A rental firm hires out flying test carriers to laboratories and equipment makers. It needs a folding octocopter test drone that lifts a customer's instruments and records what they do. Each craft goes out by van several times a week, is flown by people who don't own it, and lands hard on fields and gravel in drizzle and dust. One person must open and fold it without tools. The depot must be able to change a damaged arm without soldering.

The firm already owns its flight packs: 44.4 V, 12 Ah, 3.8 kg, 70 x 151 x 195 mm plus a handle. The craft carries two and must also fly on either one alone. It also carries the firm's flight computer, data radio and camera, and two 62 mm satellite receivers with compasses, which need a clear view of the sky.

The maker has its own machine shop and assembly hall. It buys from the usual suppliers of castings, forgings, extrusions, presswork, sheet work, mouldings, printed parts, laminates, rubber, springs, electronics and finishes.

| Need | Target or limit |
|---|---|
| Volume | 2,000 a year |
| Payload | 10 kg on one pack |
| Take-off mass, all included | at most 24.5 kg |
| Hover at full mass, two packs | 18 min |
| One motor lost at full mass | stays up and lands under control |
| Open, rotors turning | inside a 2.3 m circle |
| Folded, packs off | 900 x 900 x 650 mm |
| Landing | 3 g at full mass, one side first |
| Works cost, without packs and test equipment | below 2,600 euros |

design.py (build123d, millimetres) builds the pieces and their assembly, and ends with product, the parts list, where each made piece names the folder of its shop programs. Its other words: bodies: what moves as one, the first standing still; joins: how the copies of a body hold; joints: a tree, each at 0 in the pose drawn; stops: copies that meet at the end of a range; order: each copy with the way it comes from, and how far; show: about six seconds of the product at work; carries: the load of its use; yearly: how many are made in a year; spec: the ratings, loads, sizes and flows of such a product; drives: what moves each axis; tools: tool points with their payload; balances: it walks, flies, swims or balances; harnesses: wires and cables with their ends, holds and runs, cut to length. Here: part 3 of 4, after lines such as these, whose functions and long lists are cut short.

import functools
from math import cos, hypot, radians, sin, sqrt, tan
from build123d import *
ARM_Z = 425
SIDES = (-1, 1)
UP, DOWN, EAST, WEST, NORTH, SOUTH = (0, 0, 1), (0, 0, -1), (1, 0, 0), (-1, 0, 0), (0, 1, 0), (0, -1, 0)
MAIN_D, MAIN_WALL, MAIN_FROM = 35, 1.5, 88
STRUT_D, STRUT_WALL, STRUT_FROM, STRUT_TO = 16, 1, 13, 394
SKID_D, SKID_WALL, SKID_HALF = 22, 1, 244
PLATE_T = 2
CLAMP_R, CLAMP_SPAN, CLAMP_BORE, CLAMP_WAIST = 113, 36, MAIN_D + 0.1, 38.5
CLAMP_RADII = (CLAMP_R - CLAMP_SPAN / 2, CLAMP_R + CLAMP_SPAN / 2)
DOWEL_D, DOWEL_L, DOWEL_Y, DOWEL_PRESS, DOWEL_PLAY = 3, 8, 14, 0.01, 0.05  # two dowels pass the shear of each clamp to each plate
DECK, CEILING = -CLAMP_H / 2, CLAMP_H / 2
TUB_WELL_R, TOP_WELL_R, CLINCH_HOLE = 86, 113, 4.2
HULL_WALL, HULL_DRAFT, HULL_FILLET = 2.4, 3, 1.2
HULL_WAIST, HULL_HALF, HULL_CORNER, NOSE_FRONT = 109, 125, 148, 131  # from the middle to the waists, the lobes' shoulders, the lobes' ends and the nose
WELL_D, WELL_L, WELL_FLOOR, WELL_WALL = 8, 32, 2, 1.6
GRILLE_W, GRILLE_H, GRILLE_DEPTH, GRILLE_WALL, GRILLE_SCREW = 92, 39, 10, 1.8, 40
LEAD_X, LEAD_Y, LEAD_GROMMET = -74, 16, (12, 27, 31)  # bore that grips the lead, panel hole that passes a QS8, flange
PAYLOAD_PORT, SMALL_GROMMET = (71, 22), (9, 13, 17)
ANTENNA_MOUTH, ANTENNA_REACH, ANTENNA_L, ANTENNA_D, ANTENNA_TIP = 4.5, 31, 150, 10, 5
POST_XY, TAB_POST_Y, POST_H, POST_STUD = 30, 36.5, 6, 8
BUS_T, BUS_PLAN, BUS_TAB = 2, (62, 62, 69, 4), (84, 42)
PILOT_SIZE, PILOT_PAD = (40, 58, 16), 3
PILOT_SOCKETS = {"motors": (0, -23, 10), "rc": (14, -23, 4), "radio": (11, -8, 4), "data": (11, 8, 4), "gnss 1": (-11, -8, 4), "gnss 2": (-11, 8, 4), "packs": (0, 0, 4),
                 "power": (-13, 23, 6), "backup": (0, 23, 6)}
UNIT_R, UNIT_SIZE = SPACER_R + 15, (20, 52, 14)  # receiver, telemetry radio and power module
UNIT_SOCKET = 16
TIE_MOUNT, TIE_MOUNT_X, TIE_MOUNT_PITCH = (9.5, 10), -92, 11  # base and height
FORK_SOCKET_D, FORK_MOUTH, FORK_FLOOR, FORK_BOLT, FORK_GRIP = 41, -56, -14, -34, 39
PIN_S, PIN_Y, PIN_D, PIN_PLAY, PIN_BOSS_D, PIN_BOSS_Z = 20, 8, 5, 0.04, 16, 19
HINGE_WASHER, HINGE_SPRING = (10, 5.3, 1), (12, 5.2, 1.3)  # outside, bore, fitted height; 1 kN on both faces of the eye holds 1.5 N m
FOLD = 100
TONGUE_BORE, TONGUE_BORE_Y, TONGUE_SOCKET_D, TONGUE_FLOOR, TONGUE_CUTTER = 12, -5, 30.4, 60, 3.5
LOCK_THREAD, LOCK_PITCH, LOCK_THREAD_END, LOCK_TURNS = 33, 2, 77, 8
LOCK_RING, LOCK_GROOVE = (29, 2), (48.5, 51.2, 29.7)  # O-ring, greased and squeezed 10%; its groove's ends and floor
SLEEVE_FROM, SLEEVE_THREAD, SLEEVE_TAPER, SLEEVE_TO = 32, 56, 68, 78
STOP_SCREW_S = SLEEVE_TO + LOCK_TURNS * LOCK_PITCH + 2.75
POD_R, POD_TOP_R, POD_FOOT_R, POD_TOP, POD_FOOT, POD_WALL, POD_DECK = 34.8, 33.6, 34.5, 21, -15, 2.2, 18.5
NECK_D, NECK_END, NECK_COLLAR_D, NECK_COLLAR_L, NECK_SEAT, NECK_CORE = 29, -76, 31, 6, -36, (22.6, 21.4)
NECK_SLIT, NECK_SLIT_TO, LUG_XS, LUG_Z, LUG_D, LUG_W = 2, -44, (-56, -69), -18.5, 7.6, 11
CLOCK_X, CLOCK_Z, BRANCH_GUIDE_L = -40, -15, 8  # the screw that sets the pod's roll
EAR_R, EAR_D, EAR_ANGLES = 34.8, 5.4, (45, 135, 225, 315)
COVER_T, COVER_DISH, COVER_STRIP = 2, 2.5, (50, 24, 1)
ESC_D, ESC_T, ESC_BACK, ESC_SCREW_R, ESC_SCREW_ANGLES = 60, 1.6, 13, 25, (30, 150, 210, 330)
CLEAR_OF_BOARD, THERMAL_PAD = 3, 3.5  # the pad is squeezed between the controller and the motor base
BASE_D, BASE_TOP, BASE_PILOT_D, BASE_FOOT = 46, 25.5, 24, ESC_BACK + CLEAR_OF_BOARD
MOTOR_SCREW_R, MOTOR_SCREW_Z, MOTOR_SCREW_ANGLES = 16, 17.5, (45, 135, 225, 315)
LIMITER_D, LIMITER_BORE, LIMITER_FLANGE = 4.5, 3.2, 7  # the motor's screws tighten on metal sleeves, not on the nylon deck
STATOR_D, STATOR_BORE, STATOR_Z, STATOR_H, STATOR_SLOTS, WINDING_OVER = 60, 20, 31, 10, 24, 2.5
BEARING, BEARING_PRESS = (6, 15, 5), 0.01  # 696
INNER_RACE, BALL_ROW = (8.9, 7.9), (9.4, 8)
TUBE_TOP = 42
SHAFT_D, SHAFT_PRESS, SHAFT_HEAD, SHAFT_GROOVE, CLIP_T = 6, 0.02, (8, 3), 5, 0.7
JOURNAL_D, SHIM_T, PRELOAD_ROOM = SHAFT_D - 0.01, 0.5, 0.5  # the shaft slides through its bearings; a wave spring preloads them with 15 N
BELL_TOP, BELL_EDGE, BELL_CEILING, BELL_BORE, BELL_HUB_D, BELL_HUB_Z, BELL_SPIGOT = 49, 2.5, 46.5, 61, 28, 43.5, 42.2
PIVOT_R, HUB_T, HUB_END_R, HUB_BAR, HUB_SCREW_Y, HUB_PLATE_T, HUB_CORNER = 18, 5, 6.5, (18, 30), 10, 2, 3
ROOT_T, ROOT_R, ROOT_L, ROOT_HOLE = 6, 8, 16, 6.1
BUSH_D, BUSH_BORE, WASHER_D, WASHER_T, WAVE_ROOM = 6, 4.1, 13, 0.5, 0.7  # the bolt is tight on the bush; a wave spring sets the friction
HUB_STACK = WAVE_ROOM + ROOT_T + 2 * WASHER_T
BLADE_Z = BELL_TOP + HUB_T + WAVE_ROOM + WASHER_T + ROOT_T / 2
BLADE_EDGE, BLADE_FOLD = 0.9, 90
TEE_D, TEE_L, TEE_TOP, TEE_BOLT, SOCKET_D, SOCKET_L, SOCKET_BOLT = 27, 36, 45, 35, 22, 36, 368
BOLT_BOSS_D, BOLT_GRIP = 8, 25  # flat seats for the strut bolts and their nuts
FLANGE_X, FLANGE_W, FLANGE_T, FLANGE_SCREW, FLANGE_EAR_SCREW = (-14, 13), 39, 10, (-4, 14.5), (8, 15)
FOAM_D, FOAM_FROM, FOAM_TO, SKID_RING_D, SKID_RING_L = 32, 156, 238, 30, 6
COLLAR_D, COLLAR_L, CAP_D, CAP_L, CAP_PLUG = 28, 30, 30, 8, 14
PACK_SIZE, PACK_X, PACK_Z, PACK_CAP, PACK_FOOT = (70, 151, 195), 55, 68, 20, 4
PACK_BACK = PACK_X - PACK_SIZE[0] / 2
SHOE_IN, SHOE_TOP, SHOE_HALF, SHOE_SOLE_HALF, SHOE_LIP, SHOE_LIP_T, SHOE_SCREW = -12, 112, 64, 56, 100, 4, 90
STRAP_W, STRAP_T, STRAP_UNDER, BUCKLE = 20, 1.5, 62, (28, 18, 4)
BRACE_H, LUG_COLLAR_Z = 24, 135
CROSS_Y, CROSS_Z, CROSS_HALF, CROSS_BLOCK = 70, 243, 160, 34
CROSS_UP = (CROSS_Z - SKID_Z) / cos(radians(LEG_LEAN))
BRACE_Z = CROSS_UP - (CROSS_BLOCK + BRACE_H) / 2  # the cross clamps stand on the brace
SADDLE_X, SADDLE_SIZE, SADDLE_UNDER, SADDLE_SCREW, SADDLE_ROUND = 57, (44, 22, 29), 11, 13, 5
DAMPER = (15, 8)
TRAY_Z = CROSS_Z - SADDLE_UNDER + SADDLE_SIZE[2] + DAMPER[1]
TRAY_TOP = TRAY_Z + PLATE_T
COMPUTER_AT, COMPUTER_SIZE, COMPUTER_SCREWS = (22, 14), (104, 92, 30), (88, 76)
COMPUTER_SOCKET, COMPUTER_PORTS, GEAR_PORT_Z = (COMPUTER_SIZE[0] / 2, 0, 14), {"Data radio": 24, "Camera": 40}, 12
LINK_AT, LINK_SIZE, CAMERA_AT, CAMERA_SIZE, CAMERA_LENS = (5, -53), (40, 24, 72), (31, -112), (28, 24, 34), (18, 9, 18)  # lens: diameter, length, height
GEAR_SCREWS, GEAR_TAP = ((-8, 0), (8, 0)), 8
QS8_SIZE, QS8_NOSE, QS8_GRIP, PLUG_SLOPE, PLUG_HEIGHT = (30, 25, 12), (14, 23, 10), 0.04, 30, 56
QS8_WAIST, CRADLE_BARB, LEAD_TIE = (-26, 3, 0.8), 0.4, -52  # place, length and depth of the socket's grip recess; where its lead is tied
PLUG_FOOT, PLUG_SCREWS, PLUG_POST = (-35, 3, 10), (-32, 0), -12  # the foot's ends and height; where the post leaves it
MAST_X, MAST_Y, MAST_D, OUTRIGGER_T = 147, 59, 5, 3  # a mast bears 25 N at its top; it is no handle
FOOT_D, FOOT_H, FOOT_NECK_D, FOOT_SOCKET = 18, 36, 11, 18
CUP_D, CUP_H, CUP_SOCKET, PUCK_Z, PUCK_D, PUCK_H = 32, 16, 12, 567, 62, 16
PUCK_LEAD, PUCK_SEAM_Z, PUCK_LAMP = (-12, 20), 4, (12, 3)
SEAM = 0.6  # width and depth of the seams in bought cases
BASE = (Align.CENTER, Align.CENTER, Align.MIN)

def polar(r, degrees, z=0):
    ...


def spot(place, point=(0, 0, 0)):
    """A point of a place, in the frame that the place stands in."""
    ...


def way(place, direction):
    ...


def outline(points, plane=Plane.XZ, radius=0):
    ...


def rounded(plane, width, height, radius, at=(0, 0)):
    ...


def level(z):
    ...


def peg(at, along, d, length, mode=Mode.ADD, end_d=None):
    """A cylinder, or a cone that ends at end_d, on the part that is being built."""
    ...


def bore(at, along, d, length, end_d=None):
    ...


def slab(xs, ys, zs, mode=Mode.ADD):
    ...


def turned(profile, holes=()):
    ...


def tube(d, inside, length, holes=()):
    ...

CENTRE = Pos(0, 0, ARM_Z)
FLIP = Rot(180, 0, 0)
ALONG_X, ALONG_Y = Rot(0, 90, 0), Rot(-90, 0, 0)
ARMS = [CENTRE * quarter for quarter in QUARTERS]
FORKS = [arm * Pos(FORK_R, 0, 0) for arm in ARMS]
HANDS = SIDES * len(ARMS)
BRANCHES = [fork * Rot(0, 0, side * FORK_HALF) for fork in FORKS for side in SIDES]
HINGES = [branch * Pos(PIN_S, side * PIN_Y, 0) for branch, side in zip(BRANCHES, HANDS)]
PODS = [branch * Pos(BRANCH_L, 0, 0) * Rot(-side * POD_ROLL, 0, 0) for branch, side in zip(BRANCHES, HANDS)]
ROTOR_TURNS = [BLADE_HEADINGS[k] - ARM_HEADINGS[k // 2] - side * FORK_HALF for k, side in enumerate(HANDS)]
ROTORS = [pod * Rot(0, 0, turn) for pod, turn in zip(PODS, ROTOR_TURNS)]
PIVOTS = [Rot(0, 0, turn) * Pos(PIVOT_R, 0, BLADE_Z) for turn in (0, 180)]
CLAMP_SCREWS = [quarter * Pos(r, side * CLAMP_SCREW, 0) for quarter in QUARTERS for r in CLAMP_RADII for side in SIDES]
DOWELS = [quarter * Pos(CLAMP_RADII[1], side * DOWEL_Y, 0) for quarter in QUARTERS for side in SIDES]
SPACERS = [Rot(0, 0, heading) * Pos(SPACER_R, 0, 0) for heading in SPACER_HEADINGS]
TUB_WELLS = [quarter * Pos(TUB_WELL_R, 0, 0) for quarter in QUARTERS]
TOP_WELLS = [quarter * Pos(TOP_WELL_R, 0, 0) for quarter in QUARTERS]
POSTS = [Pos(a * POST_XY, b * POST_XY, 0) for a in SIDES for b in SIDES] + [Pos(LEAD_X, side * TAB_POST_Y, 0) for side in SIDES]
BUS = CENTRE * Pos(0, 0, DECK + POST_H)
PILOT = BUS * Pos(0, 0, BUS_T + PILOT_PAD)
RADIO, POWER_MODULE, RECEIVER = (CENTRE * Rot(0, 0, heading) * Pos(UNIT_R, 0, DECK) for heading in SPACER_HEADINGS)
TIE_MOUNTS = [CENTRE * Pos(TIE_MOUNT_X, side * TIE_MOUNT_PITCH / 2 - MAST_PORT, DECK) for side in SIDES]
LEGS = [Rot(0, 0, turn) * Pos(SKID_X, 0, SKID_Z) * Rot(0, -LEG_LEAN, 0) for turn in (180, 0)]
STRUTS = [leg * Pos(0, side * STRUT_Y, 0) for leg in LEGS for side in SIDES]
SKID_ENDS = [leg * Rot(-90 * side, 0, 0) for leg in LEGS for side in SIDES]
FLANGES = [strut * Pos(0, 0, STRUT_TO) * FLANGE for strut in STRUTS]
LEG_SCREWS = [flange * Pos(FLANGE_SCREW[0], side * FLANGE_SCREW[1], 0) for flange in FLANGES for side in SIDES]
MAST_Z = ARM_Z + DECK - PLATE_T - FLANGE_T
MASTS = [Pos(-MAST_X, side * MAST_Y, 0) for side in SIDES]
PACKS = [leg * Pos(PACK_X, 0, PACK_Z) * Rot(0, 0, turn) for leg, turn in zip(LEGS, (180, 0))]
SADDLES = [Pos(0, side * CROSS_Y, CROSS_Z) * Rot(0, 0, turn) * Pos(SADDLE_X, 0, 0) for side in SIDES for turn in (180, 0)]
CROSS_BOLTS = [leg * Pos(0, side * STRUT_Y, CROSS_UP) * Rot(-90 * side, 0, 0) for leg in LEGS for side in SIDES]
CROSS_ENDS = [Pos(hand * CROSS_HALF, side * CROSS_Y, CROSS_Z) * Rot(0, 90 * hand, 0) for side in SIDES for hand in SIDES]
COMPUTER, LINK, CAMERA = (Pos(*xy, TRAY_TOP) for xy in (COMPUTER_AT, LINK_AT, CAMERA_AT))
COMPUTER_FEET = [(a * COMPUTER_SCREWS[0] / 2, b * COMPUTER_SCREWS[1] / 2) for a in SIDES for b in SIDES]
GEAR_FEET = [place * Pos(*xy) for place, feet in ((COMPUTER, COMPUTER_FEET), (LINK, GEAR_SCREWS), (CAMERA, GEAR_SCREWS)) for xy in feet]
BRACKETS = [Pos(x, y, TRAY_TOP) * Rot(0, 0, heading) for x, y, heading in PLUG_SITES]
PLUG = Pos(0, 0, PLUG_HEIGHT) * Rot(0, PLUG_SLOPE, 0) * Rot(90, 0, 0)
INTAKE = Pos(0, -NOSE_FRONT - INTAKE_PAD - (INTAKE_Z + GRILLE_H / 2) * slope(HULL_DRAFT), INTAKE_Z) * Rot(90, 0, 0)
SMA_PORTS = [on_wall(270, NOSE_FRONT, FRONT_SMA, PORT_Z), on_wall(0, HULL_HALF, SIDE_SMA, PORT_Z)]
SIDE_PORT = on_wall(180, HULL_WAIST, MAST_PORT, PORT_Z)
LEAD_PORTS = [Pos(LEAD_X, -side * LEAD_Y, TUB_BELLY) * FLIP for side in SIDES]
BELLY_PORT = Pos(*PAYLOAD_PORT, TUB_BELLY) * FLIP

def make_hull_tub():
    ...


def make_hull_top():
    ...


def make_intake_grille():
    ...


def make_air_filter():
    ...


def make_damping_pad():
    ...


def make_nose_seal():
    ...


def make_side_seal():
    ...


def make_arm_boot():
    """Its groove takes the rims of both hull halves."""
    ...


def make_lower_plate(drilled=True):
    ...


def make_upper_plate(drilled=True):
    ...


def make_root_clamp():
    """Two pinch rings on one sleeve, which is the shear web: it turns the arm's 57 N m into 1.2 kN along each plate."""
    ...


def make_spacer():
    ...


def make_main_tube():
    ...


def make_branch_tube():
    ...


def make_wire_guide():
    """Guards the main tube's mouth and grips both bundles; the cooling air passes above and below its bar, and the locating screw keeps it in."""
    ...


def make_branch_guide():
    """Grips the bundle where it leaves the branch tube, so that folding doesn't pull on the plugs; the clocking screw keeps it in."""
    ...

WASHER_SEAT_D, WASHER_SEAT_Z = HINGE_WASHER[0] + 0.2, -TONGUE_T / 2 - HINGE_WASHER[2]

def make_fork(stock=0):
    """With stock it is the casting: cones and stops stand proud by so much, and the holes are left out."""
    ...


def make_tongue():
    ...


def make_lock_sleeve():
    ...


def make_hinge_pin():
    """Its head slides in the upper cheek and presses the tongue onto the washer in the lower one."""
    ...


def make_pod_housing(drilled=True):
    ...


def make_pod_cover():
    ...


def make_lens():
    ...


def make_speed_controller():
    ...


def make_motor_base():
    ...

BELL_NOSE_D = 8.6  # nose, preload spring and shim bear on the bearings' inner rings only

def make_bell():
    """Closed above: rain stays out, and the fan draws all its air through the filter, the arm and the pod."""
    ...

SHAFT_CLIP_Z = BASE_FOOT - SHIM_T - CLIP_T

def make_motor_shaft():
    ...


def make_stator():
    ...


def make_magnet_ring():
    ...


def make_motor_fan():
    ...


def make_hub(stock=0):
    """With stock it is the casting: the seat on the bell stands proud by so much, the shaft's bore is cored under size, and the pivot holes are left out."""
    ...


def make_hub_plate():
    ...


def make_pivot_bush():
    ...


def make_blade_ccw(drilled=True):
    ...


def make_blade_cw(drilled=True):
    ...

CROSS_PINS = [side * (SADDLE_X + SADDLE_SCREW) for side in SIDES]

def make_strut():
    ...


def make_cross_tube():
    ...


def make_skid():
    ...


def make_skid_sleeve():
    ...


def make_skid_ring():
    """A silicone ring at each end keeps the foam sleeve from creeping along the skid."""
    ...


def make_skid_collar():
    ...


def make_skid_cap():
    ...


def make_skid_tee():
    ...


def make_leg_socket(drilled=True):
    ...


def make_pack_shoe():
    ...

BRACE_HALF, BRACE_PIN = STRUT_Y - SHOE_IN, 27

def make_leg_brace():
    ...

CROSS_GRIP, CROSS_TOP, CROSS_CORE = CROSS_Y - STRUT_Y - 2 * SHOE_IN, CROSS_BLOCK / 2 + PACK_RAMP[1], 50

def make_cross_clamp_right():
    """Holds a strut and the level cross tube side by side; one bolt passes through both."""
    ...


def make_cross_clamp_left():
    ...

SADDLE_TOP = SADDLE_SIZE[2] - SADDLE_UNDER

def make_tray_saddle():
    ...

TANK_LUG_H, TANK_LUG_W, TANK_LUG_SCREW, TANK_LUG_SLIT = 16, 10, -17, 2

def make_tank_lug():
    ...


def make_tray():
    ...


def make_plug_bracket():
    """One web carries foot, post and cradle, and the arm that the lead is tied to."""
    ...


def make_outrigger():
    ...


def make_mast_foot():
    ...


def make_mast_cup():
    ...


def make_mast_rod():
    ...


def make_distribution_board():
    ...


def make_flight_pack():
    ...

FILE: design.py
def make_pack_strap():
    front, top = PACK_BACK + PACK_SIZE[0], PACK_Z + PACK_SIZE[2]
    inside = outline([(SHOE_IN, STRAP_UNDER), (front, STRAP_UNDER), (front, top), (PACK_BACK, top), (SHOE_IN, BRACE_Z + BRACE_H / 2)], Plane.XY)
    with BuildPart() as strap:
        with BuildSketch(Plane.XZ):
            offset(inside, STRAP_T)
            add(inside, mode=Mode.SUBTRACT)
        extrude(amount=STRAP_W / 2, both=True)
        with BuildSketch(Plane.YZ.offset(front + STRAP_T / 2)):
            with Locations((0, top - PACK_CAP / 2)):
                RectangleRounded(*BUCKLE[:2], 3)
                with GridLocations(0, BUCKLE[1] / 2 - 2, 1, 2):
                    Rectangle(STRAP_W + 1, 2 * STRAP_T, mode=Mode.SUBTRACT)
        extrude(amount=BUCKLE[2])
    return strap.part


def cased_unit(size, sockets):
    """A small cased unit with JST GH sockets (x, y, pins) in its lid."""
    with BuildPart() as unit:
        extrude(rounded(Plane.XY, *size[:2], 3), size[2])
        chamfer(unit.edges().group_by(Axis.Z)[-1], 0.8)
        for x, y, pins in sockets:
            with Locations((x, y, size[2])):
                Box(1.25 * pins + 1.6, 4.6, 6.4, mode=Mode.SUBTRACT)
    return unit.part


def gear_case(size, feet, ports):
    """A case on the tray, with the seam of its lid, tapped feet, and JST GH sockets (x, y, heading) in its walls."""
    width, length, height = size
    extrude(rounded(Plane.XY, width, length, 4), height)
    fillet(edges().group_by(Axis.Z)[-1], 2)
    with BuildSketch(level(height - 5)) as seam:
        Rectangle(width + SEAM, length + SEAM)
        RectangleRounded(width - 2 * SEAM, length - 2 * SEAM, 4 - SEAM, mode=Mode.SUBTRACT)
    extrude(seam.sketch, SEAM, mode=Mode.SUBTRACT)
    for xy in feet:
        bore((*xy, 0), UP, 3, GEAR_TAP)
    with Locations(*(Pos(x, y, GEAR_PORT_Z) * Rot(0, 0, heading) for x, y, heading in ports)):
        Box(6.4, 6.6, 4.6, mode=Mode.SUBTRACT)


def make_test_computer():
    width, length, height = COMPUTER_SIZE
    with BuildPart() as unit:
        gear_case(COMPUTER_SIZE, COMPUTER_FEET, [(x, -length / 2, 90) for x in COMPUTER_PORTS.values()])
        extrude(rounded(level(height), width - 20, length - 20, 4), -1, mode=Mode.SUBTRACT)
        with Locations(COMPUTER_SOCKET):  # Micro-Fit 2 x 4
            Box(12.4, 13.3, 7.3, mode=Mode.SUBTRACT)
    return unit.part


def make_data_radio():
    width, length, height = LINK_SIZE
    with BuildPart() as unit:
        gear_case(LINK_SIZE, GEAR_SCREWS, [(width / 2, 0, 0)])
        with Locations((0, 0, height / 2)), GridLocations(6, length, 5, 2):
            Box(3, 3, height - 24, mode=Mode.SUBTRACT)
    return unit.part


def make_camera():
    (d, reach, z), face = CAMERA_LENS, -CAMERA_SIZE[1] / 2
    with BuildPart() as unit:
        gear_case(CAMERA_SIZE, GEAR_SCREWS, [(0, -face, 90)])
        peg((0, face, z), SOUTH, d, reach)
        bore((0, face - reach, z), NORTH, d - 3, 2, d - 7)
    return unit.part


def make_gnss_puck():
    with BuildPart() as puck:
        Cylinder(PUCK_D / 2, PUCK_H, align=BASE)
        fillet(puck.edges().group_by(Axis.Z)[-1], 9)
        fillet(puck.edges().group_by(Axis.Z)[0], 3)
        add(Pos(0, 0, PUCK_SEAM_Z) * tube(PUCK_D + SEAM, PUCK_D - 2 * SEAM, SEAM), mode=Mode.SUBTRACT)
        extrude(rounded(Plane.YZ.offset(-PUCK_D / 2), *PUCK_LAMP, 1, (0, PUCK_SEAM_Z + PUCK_LAMP[1])), 2 * SEAM, mode=Mode.SUBTRACT)
    return puck.part


def make_rod_antenna():
    with BuildPart() as antenna:
        peg((0, 0, ANTENNA_MOUTH), UP, ANTENNA_D - 1, ANTENNA_REACH - ANTENNA_MOUTH)
        peg((-ANTENNA_D / 2 - 0.5, 0, ANTENNA_REACH), EAST, ANTENNA_D + 2, ANTENNA_D + 1)
        peg((0, 0, ANTENNA_REACH), NORTH, ANTENNA_D, ANTENNA_L / 3)
        peg((0, ANTENNA_L / 3, ANTENNA_REACH), NORTH, ANTENNA_D, 2 * ANTENNA_L / 3, end_d=ANTENNA_TIP)
        fillet(antenna.edges().group_by(Axis.Y)[-1], 2)
        bore((0, 0, 0), UP, 6.35, 9)
    return antenna.part


def make_sma_bulkhead():
    return turned([(0, -9), (4, -9), (4, -HULL_WALL - 2), (9, -HULL_WALL - 2), (9, -HULL_WALL), (6.35, -HULL_WALL), (6.35, 9), (0, 9)])


def make_pack_socket():
    with BuildPart() as piece:
        extrude(rounded(Plane.YZ, *QS8_SIZE[1:], 2), -QS8_SIZE[0])
        extrude(rounded(Plane.YZ, *QS8_NOSE[1:], 1.5), -QS8_NOSE[0], mode=Mode.SUBTRACT)
        with Locations((QS8_WAIST[0], 0, 0)), GridLocations(0, QS8_SIZE[1], 1, 2):
            Box(QS8_WAIST[1], 2 * QS8_WAIST[2], QS8_SIZE[2], mode=Mode.SUBTRACT)
    return piece.part


def make_pack_plug():
    with BuildPart() as piece:
        extrude(rounded(Plane.YZ, *QS8_SIZE[1:], 2), QS8_SIZE[0])
        extrude(rounded(Plane.YZ, *(size + QS8_GRIP for size in QS8_NOSE[1:]), 1.5), -QS8_NOSE[0])
    return piece.part


def grommet(inside, panel, flange, wall=HULL_WALL):
    return turned([(inside, 1.5), (flange - 1, 1.5), (flange, 0), (panel, 0), (panel, -wall), (panel + 2, -wall), (panel, -wall - 1.5), (inside, -wall - 1.5)])


def bearing_ring(seat, shoulder, track):
    middle, flank = BEARING[2] / 2, (shoulder - track) / 2
    return turned([(seat, 0), (shoulder, 0), (shoulder, middle - flank), (track, middle), (shoulder, middle + flank), (shoulder, BEARING[2]), (seat, BEARING[2])])


def make_screw_sleeve():
    head, tip = POD_DECK - MOTOR_SCREW_Z, POD_DECK - POD_TOP
    return turned([(LIMITER_BORE, head), (LIMITER_FLANGE, head), (LIMITER_FLANGE, 0), (LIMITER_D, 0), (LIMITER_D, tip), (LIMITER_BORE, tip)])


def make_damper():
    d, high = DAMPER
    return turned([(0, -6), (4, -6), (4, 0), (d, 0), (d - 2, high / 2), (d, high), (4, high), (4, high - 5), (0, high - 5)])


def make_tube_plug():
    stem = STRUT_D - 2 * STRUT_WALL + 0.05
    return turned([(0, 2), (STRUT_D - 3, 2), (STRUT_D, 1), (STRUT_D, 0), (stem, 0), (stem, -7), (stem - 1.5, -8), (stem - 4, -8), (stem - 4, 0), (0, 0)])


def make_tie_mount():
    base, high = TIE_MOUNT
    with BuildPart() as mount:
        extrude(rounded(Plane.XY, base, base, 1), 1.5)
        extrude(rounded(Plane.XY, base, 4, 1), high)
        slab((-2.2, 2.2), (-base, base), (1.5, high - 1.5), Mode.SUBTRACT)
    return mount.part


def make_board_post():
    with BuildPart() as post:
        with BuildSketch():
            RegularPolygon(2.75, 6, major_radius=False)
        extrude(amount=POST_H)
        peg((0, 0, 0), DOWN, 3, POST_STUD)
        bore((0, 0, POST_H), DOWN, 3, 5)
    return post.part


def screw(d, length, head_d, head_h, crown):
    with BuildPart() as piece:
        Cylinder(head_d / 2, head_h, align=BASE)
        fillet(piece.edges().group_by(Axis.Z)[-1], crown)
        peg((0, 0, 0), DOWN, d, length)
        with BuildSketch(level(head_h)):
            RegularPolygon(d / 3, 6, major_radius=False)
        extrude(amount=-head_h / 2, mode=Mode.SUBTRACT)
    return piece.part


@functools.cache
def cap_screw(d, length):
    return screw(d, length, 1.5 * d + 1, d, 0.1 * d)

@functools.cache
def button_screw(d, length):
    return screw(d, length, 1.9 * d, 0.55 * d, 0.45 * d)


@functools.cache
def tapping_screw(d, length):
    return screw(d, length, 1.9 * d, 0.83 * d, 0.3 * d)


@functools.cache
def nut(d, flats, high):
    with BuildPart() as piece:
        with BuildSketch():
            RegularPolygon(flats / 2, 6, major_radius=False)
            Circle(d / 2, mode=Mode.SUBTRACT)
        extrude(amount=high)
    return piece.part


def e_clip(groove, outside):
    with BuildPart() as clip:
        add(tube(outside, groove, CLIP_T))
        slab((0, outside), (-0.4 * groove, 0.4 * groove), (0, CLIP_T), Mode.SUBTRACT)
    return clip.part


def at(places, piece, *within):
    """Copies of a piece: one in each place, or several, set within it."""
    return [place * inner * piece for place in places for inner in within or [Location()]]


def ring_of(r, angles, z):
    return [Pos(polar(r, angle, z)) * FLIP for angle in angles]


if __name__ == "__main__":
    lock_nut, lens, small_grommet = nut(3, 5.5, 4), make_lens(), grommet(*SMALL_GROMMET)
    clinch_nut = turned([(3, -0.9), (CLINCH_HOLE, -0.9), (CLINCH_HOLE, 0), (6.3, 0), (6.3, 1.5), (3, 1.5)])
    bearing_zs = [Pos(0, 0, BASE_FOOT), Pos(0, 0, TUBE_TOP - BEARING[2])]
    hub_top = BELL_TOP + HUB_T + HUB_STACK
    pivot_seats = [pivot * Pos(0, 0, BELL_TOP + HUB_T - BLADE_Z) for pivot in PIVOTS]
    under_plate, over_plate = Pos(0, 0, ARM_Z + DECK - PLATE_T), Pos(0, 0, ARM_Z + CEILING + PLATE_T)
    inboard = Rot(0, -90, 0)
    assembly = Compound(children=[
        under_plate * make_lower_plate(),  # Lower plate-1
        CENTRE * Pos(0, 0, CEILING) * make_upper_plate(),  # Upper plate-1
        *at(ARMS, make_root_clamp(), Pos(CLAMP_R, 0, 0) * Plane.YZ.location),  # Root clamp
        *at(SPACERS, make_spacer(), Pos(0, 0, ARM_Z + DECK)),  # Spacer
        *at(CLAMP_SCREWS + SPACERS, button_screw(3, 8), under_plate * FLIP),  # Lower plate screw
        *at(CLAMP_SCREWS[0::2] + SPACERS, button_screw(3, 8), over_plate),  # Upper plate screw
        *at(CLAMP_SCREWS[1::2], button_screw(3, 30), over_plate),  # Pinch screw
        *at(ARMS, button_screw(3, 8), Pos(CLAMP_RADII[0], 0, CEILING)),  # Locating screw
        *at(DOWELS, tube(DOWEL_D, 0, DOWEL_L), under_plate, over_plate * FLIP),  # Clamp dowel
        *at(TUB_WELLS, clinch_nut, Pos(0, 0, ARM_Z + DECK)),  # Tub nut
        *at(TOP_WELLS, clinch_nut, Pos(0, 0, ARM_Z + CEILING) * FLIP),  # Top nut
        CENTRE * make_hull_tub(),  # Hull tub-1
        CENTRE * make_hull_top(),  # Hull top-1
        CENTRE * make_nose_seal(),  # Nose seal-1
        *at([CENTRE * Rot(0, 0, turn) for turn in (-90, 0, 90)], make_side_seal()),  # Side seal
        *at(TUB_WELLS, button_screw(3, 6), under_plate * Pos(0, 0, -WELL_FLOOR) * FLIP),  # Tub screw
        *at(TOP_WELLS, button_screw(3, 6), over_plate * Pos(0, 0, WELL_FLOOR)),  # Top screw
        CENTRE * INTAKE * make_intake_grille(),  # Intake grille-1
        CENTRE * INTAKE * make_air_filter(),  # Air filter-1
        *at([CENTRE * INTAKE], tapping_screw(2.9, 16), *(Pos(side * GRILLE_SCREW, 0, GRILLE_DEPTH) for side in SIDES)),  # Grille screw
        *at([CENTRE], grommet(*LEAD_GROMMET), *LEAD_PORTS),  # Lead grommet
        *at([CENTRE], small_grommet, SIDE_PORT, BELLY_PORT),  # Cable grommet
        CENTRE * Pos(*PAYLOAD_PORT, DECK) * grommet(*SMALL_GROMMET, PLATE_T),  # Plate grommet-1
        *at([CENTRE], make_sma_bulkhead(), *SMA_PORTS),  # Antenna socket
        *at([CENTRE], nut(6.35, 8, 2), *SMA_PORTS),  # Antenna nut
        *at([CENTRE], make_rod_antenna(), *SMA_PORTS),  # Rod antenna
        *at(POSTS, make_board_post(), Pos(0, 0, ARM_Z + DECK)),  # Board post
        *at(POSTS, lock_nut, under_plate * FLIP),  # Post nut
        BUS * make_distribution_board(),  # Distribution board-1
        *at(POSTS, button_screw(3, 6), BUS * Pos(0, 0, BUS_T)),  # Board screw
        BUS * Pos(0, 0, BUS_T) * make_damping_pad(),  # Damping pad-1
        PILOT * cased_unit(PILOT_SIZE, PILOT_SOCKETS.values()),  # Flight controller-1
        RECEIVER * cased_unit(UNIT_SIZE, [(0, UNIT_SOCKET, 4)]),  # Receiver-1
        RADIO * cased_unit(UNIT_SIZE, [(0, UNIT_SOCKET, 4)]),  # Telemetry radio-1
        POWER_MODULE * cased_unit(UNIT_SIZE, [(0, UNIT_SOCKET, 6), (0, -UNIT_SOCKET, 4)]),  # Power module-1
        *at(TIE_MOUNTS, make_tie_mount()),  # Tie mount
        *at(ARMS, make_main_tube(), Pos(MAIN_FROM, 0, 0) * ALONG_X),  # Main tube
        *at(ARMS, make_wire_guide(), Pos(MAIN_FROM, 0, 0) * ALONG_X),  # Wire guide
        *at(ARMS, make_arm_boot(), Pos(HULL_CORNER, 0, 0) * ALONG_X),  # Arm boot
        *at(FORKS, make_fork()),  # Fork
        *at(FORKS, cap_screw(4, 45), Pos(FORK_BOLT, 0, FORK_GRIP / 2)),  # Fork bolt
        *at(FORKS, nut(4, 7, 5), Pos(FORK_BOLT, 0, -FORK_GRIP / 2) * FLIP),  # Fork nut
        *at(HINGES, make_hinge_pin()),  # Hinge pin
        *at(HINGES, tube(*HINGE_WASHER), Pos(0, 0, WASHER_SEAT_Z)),  # Friction washer
        *at(HINGES, tube(*HINGE_SPRING), Pos(0, 0, -PIN_BOSS_Z) * FLIP),  # Hinge spring
        *at(HINGES, nut(4, 7, 5), Pos(0, 0, -PIN_BOSS_Z - HINGE_SPRING[2]) * FLIP),  # Hinge nut
        *at([branch * Rot(90 - 90 * side, 0, 0) for branch, side in zip(BRANCHES, HANDS)], make_tongue()),  # Tongue
        *at(BRANCHES, Torus(sum(LOCK_RING) / 2, LOCK_RING[1] / 2), Pos(sum(LOCK_GROOVE[:2]) / 2, 0, 0) * ALONG_X),  # Lock O-ring
        *at(BRANCHES, make_lock_sleeve(), ALONG_X),  # Lock sleeve
        *at(BRANCHES, cap_screw(3, 5), *(Rot(turn, 0, 0) * Pos(STOP_SCREW_S, 0, TONGUE_SOCKET_D / 2) for turn in (0, 180))),  # Stop screw
        *at([branch * Rot(90 + 90 * side, 0, 0) for branch, side in zip(BRANCHES, HANDS)], make_branch_tube(), Pos(TONGUE_FLOOR, 0, 0) * ALONG_X),  # Branch tube
        *at(PODS, make_branch_guide(), Pos(NECK_SEAT, 0, 0) * ALONG_X),  # Branch guide
        *at(PODS, make_pod_housing()),  # Pod housing
        *at(PODS, cap_screw(3, 16), *(Pos(x, LUG_W / 2, LUG_Z) * ALONG_Y for x in LUG_XS)),  # Neck screw
        *at(PODS, lock_nut, *(Pos(x, -LUG_W / 2, LUG_Z) * ALONG_Y * FLIP for x in LUG_XS)),  # Neck nut
        *at(PODS, tapping_screw(2.9, 9.5), Pos(CLOCK_X, 0, CLOCK_Z) * FLIP),  # Clocking screw
        *at(PODS, make_pod_cover(), Pos(0, 0, POD_FOOT)),  # Pod cover
        *at(PODS, tapping_screw(2.2, 9.5), *ring_of(EAR_R, EAR_ANGLES, POD_FOOT - COVER_T)),  # Cover screw
        *at(PODS[:4], lens),  # Rear lens
        *at(PODS[4:], lens),  # Front lens
        *at(PODS, make_speed_controller(), Pos(0, 0, ESC_BACK) * FLIP),  # Speed controller
        *at(PODS, tapping_screw(2.2, 6.5), *ring_of(ESC_SCREW_R, ESC_SCREW_ANGLES, ESC_BACK - ESC_T)),  # Controller screw
        *at(PODS, tube(BASE_PILOT_D, BEARING[1] + 1, THERMAL_PAD), Pos(0, 0, ESC_BACK)),  # Thermal pad
        *at(PODS, make_motor_base()),  # Motor base
        *at(PODS, make_screw_sleeve(), *ring_of(MOTOR_SCREW_R, MOTOR_SCREW_ANGLES, POD_DECK)),  # Screw sleeve
        *at(PODS, button_screw(3, 8), *ring_of(MOTOR_SCREW_R, MOTOR_SCREW_ANGLES, MOTOR_SCREW_Z)),  # Motor screw
        *at(PODS, make_stator()),  # Stator
        *at(PODS, bearing_ring(BEARING[1], *BALL_ROW), *bearing_zs),  # Bearing outer ring
        *at(ROTORS, bearing_ring(BEARING[0], *INNER_RACE), *bearing_zs),  # Bearing inner ring
        *at(ROTORS, make_motor_shaft()),  # Motor shaft
        *at(ROTORS, tube(BELL_NOSE_D, SHAFT_D + 0.1, SHIM_T), Pos(0, 0, BASE_FOOT - SHIM_T)),  # Shaft shim
        *at(ROTORS, tube(BELL_NOSE_D, SHAFT_D + 0.2, PRELOAD_ROOM), Pos(0, 0, TUBE_TOP)),  # Preload spring
        *at(ROTORS, e_clip(SHAFT_GROOVE, 11), Pos(0, 0, SHAFT_CLIP_Z)),  # Shaft clip
        *at(ROTORS, make_bell()),  # Bell
        *at(ROTORS, make_magnet_ring()),  # Magnet ring
        *at(ROTORS, make_motor_fan()),  # Motor fan
        *at(ROTORS, make_hub(), Pos(0, 0, BELL_TOP)),  # Hub
        *at(ROTORS, make_hub_plate(), Pos(0, 0, hub_top)),  # Hub plate
        *at(ROTORS, button_screw(3, 20), *(Pos(0, side * HUB_SCREW_Y, hub_top + HUB_PLATE_T) for side in SIDES)),  # Hub screw
        *at(ROTORS, button_screw(4, 14), *(pivot * Pos(0, 0, hub_top + HUB_PLATE_T - BLADE_Z) for pivot in PIVOTS)),  # Pivot bolt
        *at(ROTORS, make_pivot_bush(), *pivot_seats),  # Pivot bush
        *at(ROTORS, tube(12, 6.4, WAVE_ROOM), *pivot_seats),  # Wave spring
        *at(ROTORS, tube(WASHER_D, BUSH_D + 0.2, WASHER_T), *(pivot * Pos(0, 0, z) for z in (-ROOT_T / 2 - WASHER_T, ROOT_T / 2) for pivot in PIVOTS)),  # Blade washer
        *at(ROTORS[0::2], make_blade_ccw(), *PIVOTS),  # Blade CCW
        *at(ROTORS[1::2], make_blade_cw(), *PIVOTS),  # Blade CW
        *at(STRUTS, make_leg_socket(), Pos(0, 0, STRUT_TO)),  # Leg socket
        *at(LEG_SCREWS, button_screw(4, 12), Pos(0, 0, PLATE_T)),  # Leg screw
        *at(STRUTS, make_strut(), Pos(0, 0, STRUT_FROM)),  # Strut
        *at(STRUTS, make_skid_tee()),  # Skid tee
        *at(STRUTS, button_screw(3, 30), *(Pos(BOLT_GRIP / 2, 0, z) * ALONG_X for z in (TEE_BOLT, SOCKET_BOLT))),  # Strut bolt
        *at(STRUTS, lock_nut, *(Pos(-BOLT_GRIP / 2, 0, z) * inboard for z in (TEE_BOLT, SOCKET_BOLT))),  # Strut nut
        *at(LEGS, make_skid(), Pos(0, -SKID_HALF, 0) * ALONG_Y),  # Skid
        *at(SKID_ENDS, make_skid_collar(), Pos(0, 0, FOAM_FROM - SKID_RING_L - COLLAR_L)),  # Skid collar
        *at(SKID_ENDS, make_skid_ring(), Pos(0, 0, FOAM_FROM - SKID_RING_L), Pos(0, 0, FOAM_TO)),  # Skid ring
        *at(SKID_ENDS, make_skid_sleeve(), Pos(0, 0, FOAM_FROM)),  # Skid sleeve
        *at(SKID_ENDS, make_skid_cap(), Pos(0, 0, SKID_HALF)),  # Skid cap
        *at(LEGS, make_pack_shoe()),  # Pack shoe
        *at(LEGS, make_leg_brace(), Pos(0, 0, BRACE_Z)),  # Leg brace
        *at(STRUTS[0::2], make_cross_clamp_left(), Pos(0, 0, CROSS_UP)),  # Cross clamp left
        *at(STRUTS[1::2], make_cross_clamp_right(), Pos(0, 0, CROSS_UP)),  # Cross clamp right
        *at(STRUTS, tapping_screw(2.9, 25), Pos(SHOE_IN, 0, SHOE_SCREW) * inboard),  # Strut screw
        *at(LEGS, tapping_screw(2.9, 25), *(Pos(0, side * BRACE_HALF, BRACE_Z) * Rot(-90 * side, 0, 0) for side in SIDES)),  # Brace screw
        *at(CROSS_BOLTS, cap_screw(4, 50), Pos(0, 0, SHOE_IN + CROSS_GRIP)),  # Cross bolt
        *at(CROSS_BOLTS, nut(4, 7, 5), Pos(0, 0, SHOE_IN) * FLIP),  # Cross nut
        STRUTS[1] * Pos(0, 0, LUG_COLLAR_Z) * make_tank_lug(),  # Tank lug-1
        STRUTS[1] * Pos(TANK_LUG_SCREW, TANK_LUG_W / 2, LUG_COLLAR_Z) * ALONG_Y * cap_screw(3, 16),  # Lug screw-1
        STRUTS[1] * Pos(TANK_LUG_SCREW, -TANK_LUG_W / 2, LUG_COLLAR_Z) * ALONG_Y * FLIP * lock_nut,  # Lug nut-1
        *at(PACKS, make_flight_pack()),  # Flight pack
        *at(LEGS, make_pack_strap()),  # Pack strap
        *at([Pos(-CROSS_HALF, side * CROSS_Y, CROSS_Z) for side in SIDES], make_cross_tube(), ALONG_X),  # Cross tube
        *at(CROSS_ENDS, make_tube_plug()),  # Tube plug
        *at([Pos(x, side * CROSS_Y, CROSS_Z - SADDLE_UNDER) for side in SIDES for x in CROSS_PINS], tapping_screw(2.9, 25), FLIP),  # Cross screw
        *at(SADDLES, make_tray_saddle()),  # Tray saddle
        *at(SADDLES, turned([(4, -6), (5, -6), (5, 0), (4, 0)]), Pos(0, 0, SADDLE_TOP)),  # Saddle insert
        *at(SADDLES, make_damper(), Pos(0, 0, SADDLE_TOP)),  # Tray damper
        Pos(0, 0, TRAY_Z) * make_tray(),  # Tray-1
        *at(SADDLES, button_screw(4, 6), Pos(0, 0, TRAY_TOP - CROSS_Z)),  # Tray screw
        COMPUTER * make_test_computer(),  # Test computer-1
        LINK * make_data_radio(),  # Data radio-1
        CAMERA * make_camera(),  # Camera-1
        *at(GEAR_FEET, button_screw(3, 8), Pos(0, 0, -PLATE_T) * FLIP),  # Gear screw
        *at(BRACKETS, make_plug_bracket()),  # Plug bracket
        *at(BRACKETS, tapping_screw(2.9, 9.5), *(Pos(x, 0, -PLATE_T) * FLIP for x in PLUG_SCREWS)),  # Bracket screw
        *at(BRACKETS, make_pack_socket(), PLUG),  # Pack socket
        *at(BRACKETS, make_pack_plug(), PLUG),  # Pack plug
        *at([FLANGES[k] * Pos(0, 0, -FLANGE_T - OUTRIGGER_T / 2) * Rot(turn, 0, 0) for k, turn in ((1, 0), (0, 180))], make_outrigger()),  # Outrigger
        *at(FLANGES[1::-1], button_screw(3, 8), *(Pos(FLANGE_EAR_SCREW[0], side * FLANGE_EAR_SCREW[1], -FLANGE_T - OUTRIGGER_T) * FLIP for side in SIDES)),  # Outrigger screw
        *at(MASTS, make_mast_foot(), Pos(0, 0, MAST_Z)),  # Mast foot
        *at(MASTS, button_screw(4, 10), Pos(0, 0, MAST_Z - OUTRIGGER_T) * FLIP),  # Mast screw
        *at(MASTS, make_mast_rod(), Pos(0, 0, MAST_Z + FOOT_H - FOOT_SOCKET)),  # Mast rod
        *at(MASTS, make_mast_cup(), Pos(0, 0, PUCK_Z)),  # Mast cup
        *at(MASTS, make_gnss_puck(), Pos(0, 0, PUCK_Z)),  # GNSS antenna
    ])


# ================================================================ the product
ALU, HARD_ALU, NYLON, STAINLESS = "aluminium 6061-T6", "aluminium 7075-T6", "PA6-GF30", "stainless steel 420"
CARBON, BLACK, GREY, WHITE, PALE, RED = "#232428 anodised", "#2b2c30 anodised", "#36383d plastic", "#f1f1ee plastic", "#dedbd3 plastic", "#c2363f anodised"
ROTOR_NUMBERS, ARM_NUMBERS, PAIR = range(1, 9), range(1, 5), (1, 2)


def made(material, finish, *names):
    return {name: {"folder": name.lower().replace(" ", "_"), "material": material, "finish": finish} for name in names}


def standard(size, *names):
    return {name: {"bought": size} for name in names}


def unit(name, finish, grams, **more):
    return {"bought": name, "finish": finish, "grams": grams, **more}


def thread(male, d, pitch, start, end):
    return {"male": male, "d": d, "pitch": pitch, "from": start, "to": end}


def tapped_feet(feet):
    return [thread(False, 3, 0.5, (*xy, 0), (*xy, GEAR_TAP)) for xy in feet]


def nth(n, *names):
    """The copies that belong to the nth pod, arm or leg; a name with a count stands for that many."""
    counted = [name if isinstance(name, tuple) else (name, 1) for name in names]
    return [f"{name}-{(n - 1) * count + k + 1}" for name, count in counted for k in range(count)]


def every(name, count):
    return nth(1, (name, count))


def blades_of(n):
    return nth((n + 1) // 2, ("Blade CCW" if n % 2 else "Blade CW", 2))


def lens_of(n):
    return f"Rear lens-{n}" if n <= 4 else f"Front lens-{n - 4}"


# Screws that go into tapped metal are fitted with threadlocker; through bolts have nylon-insert nuts.
PIECES = {
    **made(HARD_ALU, CARBON, "Lower plate", "Upper plate", "Strut", "Skid", "Cross tube", "Outrigger"),
    **made("carbon fibre CFRP", "#232428 plastic", "Main tube", "Branch tube", "Tray"),
    **made(HARD_ALU, BLACK, "Hub plate"),
    **made("aluminium A380", "#2b2c30 paint", "Hub"),
    **made(HARD_ALU, "#8d939c anodised", "Mast rod"),
    **made(ALU, BLACK, "Root clamp", "Tongue", "Lock sleeve", "Motor base"),
    **made(ALU, "#45474d anodised", "Bell"),
    **made(ALU, RED, "Spacer", "Mast foot", "Mast cup"),
    **made("aluminium A356", "#2b2c30 paint", "Fork", "Leg socket"),
    **made(STAINLESS, "stainless steel", "Hinge pin", "Motor shaft"),
    **made("stainless steel 303", "stainless steel", "Pivot bush"),
    **made("ASA", WHITE, "Hull tub", "Hull top"),
    **made("ASA", "#1d1f24 plastic", "Intake grille"),
    **made(NYLON, GREY, "Pod housing", "Pod cover", "Skid tee"),
    **made(NYLON, "#222326 plastic", "Blade CCW", "Blade CW"),
    **made(NYLON, "#b8323a plastic", "Motor fan"),
    **made("PA6", GREY, "Skid collar", "Skid cap"),
    **made("ASA", PALE, "Pack shoe", "Cross clamp left", "Cross clamp right", "Tray saddle"),
    **made("ASA", "#222326 plastic", "Leg brace"),
    **made("PA6", "#222326 plastic", "Tank lug", "Plug bracket", "Wire guide", "Branch guide"),
    **made("foam", "#262628 rubber", "Air filter", "Nose seal", "Side seal", "Damping pad", "Skid sleeve"),
    **made("rubber EPDM", "black rubber", "Arm boot"),
    **made("silicone", "#8f3037 rubber", "Skid ring"),
    **made("FR4", "green plastic", "Speed controller", "Distribution board"),
    "Front lens": {"folder": "lens", "material": "PC", "finish": "#ff4a4a plastic"},
    "Rear lens": {"folder": "lens", "material": "PC", "finish": "#3ee06a plastic"},
    **standard("ISO7380 M3x6", "Board screw", "Top screw", "Tub screw"),
    **standard("ISO7380 M3x8", "Lower plate screw", "Upper plate screw", "Motor screw", "Gear screw", "Outrigger screw", "Locating screw"),
    **standard("ISO7380 M3x20", "Hub screw"),
    **standard("ISO7380 M3x30", "Pinch screw", "Strut bolt"),
    **standard("ISO4762 M4x45", "Fork bolt"),
    **standard("ISO4762 M4x50", "Cross bolt"),
    **standard("ISO7380 M4x6", "Tray screw"),
    **standard("ISO7380 M4x10", "Mast screw"),
    **standard("ISO7380 M4x12", "Leg screw"),
    **standard("ISO7380 M4x14", "Pivot bolt"),
    **standard("ISO4762 M3x5", "Stop screw"),
    **standard("ISO4762 M3x16", "Neck screw", "Lug screw"),
    **standard("ISO10511 M4", "Fork nut", "Hinge nut", "Cross nut"),
    **standard("ISO10511 M3", "Neck nut", "Strut nut", "Lug nut", "Post nut"),
    **standard("TAPPING 2.2x6.5", "Controller screw"),
    **standard("TAPPING 2.2x9.5", "Cover screw"),
    **standard("TAPPING 2.9x9.5", "Bracket screw", "Clocking screw"),
    **standard("TAPPING 2.9x16", "Grille screw"),
    **standard("TAPPING 2.9x25", "Strut screw", "Brace screw", "Cross screw"),
    **standard("CLINCH M3", "Tub nut", "Top nut"),
    **standard("INSERT M4x6", "Saddle insert"),
    **standard("ISO2338 3x8", "Clamp dowel"),
    **standard("DIN6799 5", "Shaft clip"),
    **standard("ORING 29x2", "Lock O-ring"),
    **standard("BEARING 696", "Bearing outer ring", "Bearing inner ring"),
    "Wave spring": unit("nested wave spring 6.4 x 12, free height 1.3, 45 N/mm", "stainless steel", 0.13, material="stainless spring steel 301"),
    "Preload spring": unit("wave spring washer 6.2 x 8.6, free height 1.1, 25 N/mm", "stainless steel", 0.03, material="stainless spring steel 301"),
    "Hinge spring": unit("pair of nested disc springs 12 x 5.2 x 0.6, free height 1.55, 1000 N at 1.3", "stainless steel", 0.9, material="stainless spring steel 301"),
    "Friction washer": unit("bronze thrust washer 5.3 x 10 x 1", "bronze", 0.5, material="phosphor bronze"),
    "Screw sleeve": unit("headed knurled compression limiter M3, 4.5 x 2.5, head 7 x 1", "stainless steel", 0.4, material="stainless steel 303"),
    "Blade washer": unit("PTFE thrust washer 6.2 x 13 x 0.5", "white plastic", 0.1, material="PTFE"),
    "Shaft shim": unit("shim ring 6 x 8.6 x 0.5", "stainless steel", 0.1, material="stainless steel 304"),
    "Stator": unit("frameless outrunner motor 6010, 130 rpm/V, 44.4 V 770 W", "copper", 135),
    "Magnet ring": unit("frameless outrunner motor 6010, 130 rpm/V, 44.4 V 770 W", "#45474d paint", 42),
    "Thermal pad": unit("thermal gap pad ring 24 x 16 x 3.5, 6 W/mK", "#8aa0b8 rubber", 2, material="silicone"),
    "Flight controller": unit("flight controller with gyros, accelerometers and barometer, two supply inlets, three CAN ports and current-limited outlets, 5 V 2.5 W", "#2c2d31 plastic", 65),
    "Receiver": unit("radio control receiver 2.4 GHz, 5 V 0.5 W", "#2c2d31 plastic", 20),
    "Telemetry radio": unit("telemetry radio 900 MHz, 5 V 3 W", "#50555e plastic", 25),
    "Power module": unit("power module 36-60 V in, with a fused 5 V 2 A and a fused 12 V 2 A outlet", "#2c2d31 plastic", 45),
    "GNSS antenna": unit("satellite receiver with compass, CAN, 5 V 0.7 W, with its cable", "#737b86 plastic", 49),
    "Test computer": unit("fanless flight test computer with two current-limited 5 V ports, 12 V 10 W", "#1e2022 paint", 380, threads=tapped_feet(COMPUTER_FEET)),
    "Data radio": unit("test data radio 5.8 GHz with built-in aerial, 5 V 3 W", "#1e2022 paint", 85, threads=tapped_feet(GEAR_SCREWS)),
    "Camera": unit("USB flight camera, 5 V 1.5 W", "#1e2022 paint", 35, threads=tapped_feet(GEAR_SCREWS)),
    "Flight pack": unit("lithium-polymer battery pack 12S 44.4 V 12 Ah with protection board, fuse, thermistor and CAN port", "#2d323c plastic", 3800),
    "Pack strap": unit("hook-and-loop strap 20 x 700 with buckle", "#141416 fabric", 16, material="fabric"),
    "Pack socket": unit("QS8 socket with shrouded pins, 90 A, 180 A peak", "#e2b33c plastic", 15),
    "Pack plug": unit("QS8-S anti-spark plug with covered contacts, 90 A, 180 A peak", "#e2b33c plastic", 15),
    "Rod antenna": unit("knuckle dipole antenna with SMA plug", "#1d1c26 plastic", 18, threads=[thread(False, 6.35, 0.706, (0, 0, ANTENNA_MOUTH), (0, 0, 9))]),
    "Antenna socket": unit("SMA bulkhead jack with pigtail", "brass", 4, threads=[thread(True, 6.35, 0.706, (0, 0, -HULL_WALL), (0, 0, 9))]),
    "Antenna nut": unit("SMA nut 1/4-36", "brass", 0.5, threads=[thread(False, 6.35, 0.706, (0, 0, 0), (0, 0, 2))]),
    "Lead grommet": unit("split rubber strain-relief grommet 12 x 27", "black rubber", 3.4, material="rubber EPDM"),
    "Cable grommet": unit("rubber grommet 9 x 13", "black rubber", 0.7, material="rubber EPDM"),
    "Plate grommet": unit("rubber grommet 9 x 13 for 2 mm sheet", "black rubber", 0.7, material="rubber EPDM"),
    "Tube plug": unit("ribbed tube plug for 16 x 1", "black plastic", 0.7, material="LDPE"),
    "Tie mount": unit("self-adhesive stand-off cable tie mount 9.5 x 9.5 x 10", "black plastic", 0.3, material="PA6"),
    "Board post": unit("hexagon standoff M3 x 6 + 8, male-female", "stainless steel", 1, threads=[thread(True, 3, 0.5, (0, 0, 0), (0, 0, -POST_STUD)), thread(False, 3, 0.5, (0, 0, POST_H), (0, 0, POST_H - 5))]),
    "Tray damper": unit("anti-vibration mount 15 x 8, M4 male-female", "black rubber", 5, threads=[thread(True, 4, 0.7, (0, 0, 0), (0, 0, -6)), thread(False, 4, 0.7, (0, 0, DAMPER[1]), (0, 0, DAMPER[1] - 5))]),
}
PIECES["Tongue"]["threads"] = [thread(True, LOCK_THREAD, LOCK_PITCH, (LOCK_GROOVE[1], 0, 0), (LOCK_THREAD_END, 0, 0))]
PIECES["Lock sleeve"]["threads"] = [thread(False, LOCK_THREAD, LOCK_PITCH, (0, 0, SLEEVE_THREAD), (0, 0, SLEEVE_TO))]

# ---------------------------------------------------------------- what moves
UNLOCKED = 360 * LOCK_TURNS
BODIES, JOINTS, STOPS, DRIVES, JOINS = {"frame": []}, [], [], [], []


def stowed(n):
    """The hub across its branch, with both blades folded back along it."""
    turn = (85 - ROTOR_TURNS[n - 1]) % 360
    return {f"rotor {n}": turn, f"blade {n}a": BLADE_FOLD, f"blade {n}b": -BLADE_FOLD}


def join(n, *rows):
    JOINS.extend([f"{a}-{n}", f"{b}-{n}", how] for a, b, how in rows)

for n, side, branch, hinge, rotor in zip(ROTOR_NUMBERS, HANDS, BRANCHES, HINGES, ROTORS):
    fork, neighbour = f"Fork-{(n + 1) // 2}", (n - 1 + side) % 8 + 1
    BODIES[f"branch {n}"] = [lens_of(n), *nth(n, "Tongue", "Lock O-ring", ("Stop screw", 2), "Branch tube", "Branch guide", "Pod housing", ("Neck screw", 2), ("Neck nut", 2), "Clocking screw", "Pod cover", ("Cover screw", 4),
                                              "Speed controller", ("Controller screw", 4), "Thermal pad", "Motor base", ("Screw sleeve", 4), ("Motor screw", 4), "Stator", ("Bearing outer ring", 2))]
    BODIES[f"sleeve {n}"] = nth(n, "Lock sleeve")
    BODIES[f"rotor {n}"] = nth(n, "Bell", "Magnet ring", "Motor fan", "Motor shaft", "Shaft shim", "Shaft clip", "Preload spring", ("Bearing inner ring", 2), "Hub", "Hub plate", ("Hub screw", 2), ("Pivot bolt", 2),
                               ("Pivot bush", 2), ("Wave spring", 2), ("Blade washer", 4))
    JOINTS += [  # of two branches that fold to one side, the first goes to its stop; the hinge's friction keeps the second beside it, at 85 degrees
        {"name": f"fold {n}", "type": "hinge", "on": "frame", "moves": f"branch {n}", "at": spot(hinge), "axis": (0, 0, side), "range": [0, FOLD],
         "after": {f"lock {n}": UNLOCKED, **stowed(n), **stowed(neighbour)}, "holds_by": nth(n, "Friction washer", "Tongue")},
        {"name": f"lock {n}", "type": "screw", "on": f"branch {n}", "moves": f"sleeve {n}", "at": spot(branch, (SLEEVE_THREAD, 0, 0)), "axis": way(branch, EAST), "pitch": LOCK_PITCH, "range": [0, UNLOCKED],
         "holds_by": nth(n, "Lock O-ring", "Lock sleeve")},
        {"name": f"rotor {n}", "type": "hinge", "on": f"branch {n}", "moves": f"rotor {n}", "at": spot(rotor, (0, 0, STATOR_Z)), "axis": way(rotor, UP)},
    ]
    STOPS += [{"joint": f"fold {n}", "at": angle, "between": [f"Tongue-{n}", fork]} for angle in (0, FOLD)]
    STOPS += [{"joint": f"lock {n}", "at": angle, "between": [f"Lock sleeve-{n}", other]} for angle, other in ((0, fork), (UNLOCKED, f"Stop screw-{2 * n}"))]
    for letter, copy, pivot, washer in zip("ab", blades_of(n), PIVOTS, nth(n, ("Blade washer", 4))[2:]):
        name = f"blade {n}{letter}"
        BODIES[name] = [copy]
        JOINTS.append({"name": name, "type": "hinge", "on": f"rotor {n}", "moves": name, "at": spot(rotor * pivot), "axis": way(rotor, UP), "range": [-BLADE_FOLD, BLADE_FOLD], "holds_by": [washer, copy]})
        STOPS += [{"joint": name, "at": end * BLADE_FOLD, "between": [copy, f"Hub-{n}"]} for end in SIDES]
    DRIVES.append({"joint": f"rotor {n}", "by": nth(n, "Stator", "Magnet ring"), "rated": 0.7, "peak": 1.3, "speed": 4700 * 6})  # 51 N of thrust at 4,700 rpm
    join(n, ("Branch tube", "Tongue", "glue"), ("Pod housing", "Branch tube", "clamp"), ("Stator", "Motor base", "glue"),
         ("Motor shaft", "Bell", "press"), ("Magnet ring", "Bell", "glue"), ("Motor fan", "Magnet ring", "glue"))
    join(n, ("Thermal pad", "Motor base", "glue"))  # the pad's own tacky face
    JOINS.append([lens_of(n), f"Pod housing-{n}", "glue"])
    JOINS += [[ring, f"Motor base-{n}", "press"] for ring in nth(n, ("Bearing outer ring", 2))]
    JOINS += [[sleeve, f"Pod housing-{n}", "press"] for sleeve in nth(n, ("Screw sleeve", 4))]
for n in ARM_NUMBERS:
    join(n, ("Main tube", "Fork", "glue"), ("Root clamp", "Main tube", "clamp"))
    JOINS += [[dowel, f"Root clamp-{n}", "press"] for dowel in nth(n, ("Clamp dowel", 4))]
    join(n, ("Saddle insert", "Tray saddle", "press"))  # knurled, and melted in
    JOINS += [[f"{name}-{n}", f"Skid-{(n + 1) // 2}", "glue"] for name in ("Skid tee", "Skid collar", "Skid cap")]
    JOINS += [[f"Tub nut-{n}", "Lower plate-1", "press"], [f"Top nut-{n}", "Upper plate-1", "press"], [f"Tube plug-{n}", f"Cross tube-{(n + 1) // 2}", "press"]]
JOINS.append(["Tank lug-1", "Strut-2", "clamp"])
for n in PAIR:
    join(n, ("Mast rod", "Mast foot", "glue"), ("Mast cup", "Mast rod", "glue"), ("GNSS antenna", "Mast cup", "glue"), ("Pack socket", "Plug bracket", "snap"))
    join(n, ("Pack plug", "Pack socket", "press"))  # held by its sprung contacts, and pulled by hand
SEALS = ["Nose seal-1", *every("Side seal", 3)]
TAPED = {"Hull tub-1": SEALS, "Damping pad-1": ["Distribution board-1", "Flight controller-1"], "Lower plate-1": ["Receiver-1", "Telemetry radio-1", "Power module-1", *every("Tie mount", 2)]}
JOINS += [[copy, ground, "glue"] for ground, copies in TAPED.items() for copy in copies]  # double-sided tape, which peels off for service


# ---------------------------------------------------------------- order of assembly
def put(copies, direction=None, travel=30, place=Location()):
    step = {"put": [copies] if isinstance(copies, str) else copies}
    return {**step, "from": way(place, direction), "travel": travel} if direction else step


def group(name, steps, direction, travel, place=Location()):
    """Built aside, then put in as one."""
    return [{"group": name, "steps": steps}, put(f"@{name}", direction, travel, place)]


def motor_steps(n):
    rotor = ROTORS[n - 1]
    bell = [put(f"Bell-{n}"), put(f"Motor shaft-{n}", UP, 45, rotor), put(f"Magnet ring-{n}", DOWN, 40, rotor)]
    return [
        put(f"Motor base-{n}"),
        put(nth(2 * n - 1, "Bearing outer ring", "Bearing inner ring"), DOWN, 15, rotor),
        put(nth(2 * n, "Bearing outer ring", "Bearing inner ring"), UP, 15, rotor),
        put(nth(n, "Stator", "Preload spring"), UP, 25, rotor),
        *group(f"bell {n}", bell, UP, 40, rotor),
        put(f"Shaft shim-{n}", DOWN, 10, rotor),
        put(f"Shaft clip-{n}", WEST, 20, rotor),
        put(f"Motor fan-{n}", DOWN, 25, rotor),
    ]


def pod_steps(n):
    pod = PODS[n - 1]
    return [
        put(f"Pod housing-{n}"),
        put(lens_of(n), EAST, 15, pod),
        put(nth(n, ("Screw sleeve", 4)), DOWN, 45, pod),
        *group(f"motor {n}", motor_steps(n), UP, 20, pod),
        put(nth(n, ("Motor screw", 4), "Thermal pad"), DOWN, 50, pod),
        put(f"Speed controller-{n}", DOWN, 45, pod),
        put(nth(n, ("Controller screw", 4)), DOWN, 45, pod),
    ]


def branch_steps(n):
    branch = BRANCHES[n - 1]
    return [
        put(f"Tongue-{n}"),
        put(f"Lock O-ring-{n}", WEST, 45, branch),
        put(f"Lock sleeve-{n}", EAST, 85, branch),
        put(f"Branch tube-{n}", EAST, 60, branch),
        put(f"Stop screw-{2 * n - 1}", UP, 15),
        put(f"Stop screw-{2 * n}", DOWN, 15),
    ]


def arm_steps(n):
    """The finished harnesses are drawn in on a cord while the tubes are still open; then the guides are clipped over them and the pods go on."""
    arm, pair = ARMS[n - 1], (2 * n - 1, 2 * n)
    steps = [put(f"Fork-{n}"), put(f"Main tube-{n}", WEST, 50, arm), put(f"Fork bolt-{n}", UP, 55), put(f"Fork nut-{n}", DOWN, 15), put(f"Arm boot-{n}", WEST, 80, arm)]
    for k in pair:
        steps += [put(f"Friction washer-{k}", UP, 35), *group(f"branch {k}", branch_steps(k), EAST, 45, BRANCHES[k - 1]), put(f"Hinge pin-{k}", UP, 50),
                  put(f"Hinge spring-{k}", DOWN, 15), put(f"Hinge nut-{k}", DOWN, 15)]
    steps.append(put(f"Wire guide-{n}", WEST, 20, arm))
    for k in pair:
        pod = PODS[k - 1]
        steps += [put(f"Branch guide-{k}", EAST, 15, pod), *group(f"pod {k}", pod_steps(k), EAST, 50, pod), put(f"Clocking screw-{k}", DOWN, 20, pod),
                  put(nth(k, ("Neck screw", 2)), NORTH, 30, pod), put(nth(k, ("Neck nut", 2)), SOUTH, 20, pod),
                  put(f"Pod cover-{k}", DOWN, 20, pod), put(nth(k, ("Cover screw", 4)), DOWN, 20, pod)]
    return steps


def clamp_steps(n):
    dowels = nth(n, ("Clamp dowel", 4))
    return group(f"clamp {n}", [put(f"Root clamp-{n}"), put(dowels[0::2], DOWN, 15), put(dowels[1::2], UP, 15)], UP, 30)


def propeller_steps(n):
    rotor, washers = ROTORS[n - 1], nth(n, ("Blade washer", 4))
    stack = [nth(n, ("Pivot bush", 2)), nth(n, ("Wave spring", 2)), washers[:2], blades_of(n), washers[2:], f"Hub plate-{n}", nth(n, ("Pivot bolt", 2))]
    return [*group(f"propeller {n}", [put(f"Hub-{n}"), *(put(layer, UP, 30, rotor) for layer in stack)], UP, 30, rotor), put(nth(n, ("Hub screw", 2)), UP, 30, rotor)]


def leg_steps(n):
    leg, bolts, nuts = LEGS[n - 1], nth(n, ("Strut bolt", 4)), nth(n, ("Strut nut", 4))
    steps = [put(f"Skid-{n}")]
    for k in (2 * n - 1, 2 * n):
        along_skid = (f"Skid tee-{k}", f"Skid collar-{k}", f"Skid ring-{2 * k - 1}", f"Skid sleeve-{k}", f"Skid ring-{2 * k}", f"Skid cap-{k}")
        steps += [put(copy, UP, SKID_HALF, SKID_ENDS[k - 1]) for copy in along_skid]
    steps += [put(nth(n, ("Strut", 2)), UP, 45, leg), put(bolts[0::2], EAST, 40, leg), put(nuts[0::2], WEST, 20, leg), put(f"Pack shoe-{n}", UP, STRUT_TO, leg)]
    if n == 1:
        steps += [put("Tank lug-1", UP, STRUT_TO, leg), put("Lug screw-1", NORTH, 30, leg), put("Lug nut-1", SOUTH, 15, leg)]
    steps += [put(f"Leg brace-{n}", UP, STRUT_TO, leg), put(nth(n, "Cross clamp left", "Cross clamp right"), UP, STRUT_TO, leg), put(nth(n, ("Strut screw", 2)), WEST, 40, leg)]
    steps += [put(copy, (0, side, 0), 40, leg) for copy, side in zip(nth(n, ("Brace screw", 2)), SIDES)]
    return [*group(f"leg {n}", steps, DOWN, 60, leg), put(bolts[1::2], EAST, 40, leg), put(nuts[1::2], WEST, 15, leg)]


def tub_steps():
    return [put("Hull tub-1"), put("Cable grommet-2", DOWN, 15), put("Cable grommet-1", UP, 15, SIDE_PORT),
            *(step for n, port in zip(PAIR, SMA_PORTS) for step in (put(f"Antenna socket-{n}", DOWN, 15, port), put(f"Antenna nut-{n}", UP, 15, port))),
            put("Air filter-1", UP, 20, INTAKE), put("Intake grille-1", UP, 20, INTAKE), put(every("Grille screw", 2), UP, 30, INTAKE)]


def mast_steps(n):
    return [put(f"Mast foot-{n}", UP, 90), put(f"Mast screw-{n}", DOWN, 15), put(f"Mast rod-{n}", UP, 60), put(f"Mast cup-{n}", UP), put(f"GNSS antenna-{n}", UP)]


TRAY_STEPS = [put("Tray-1"), put(every("Plug bracket", 2), UP), put(every("Bracket screw", 4), DOWN), put(nth(1, "Test computer", "Data radio", "Camera"), UP, 80), put(every("Gear screw", len(GEAR_FEET)), DOWN)]
for n in ARM_NUMBERS:
    TRAY_STEPS += group(f"saddle {n}", [put(f"Tray saddle-{n}"), put(f"Saddle insert-{n}", UP), put(f"Tray damper-{n}", UP)], DOWN, 45)
TRAY_STEPS.append(put(every("Tray screw", 4), UP, 15))
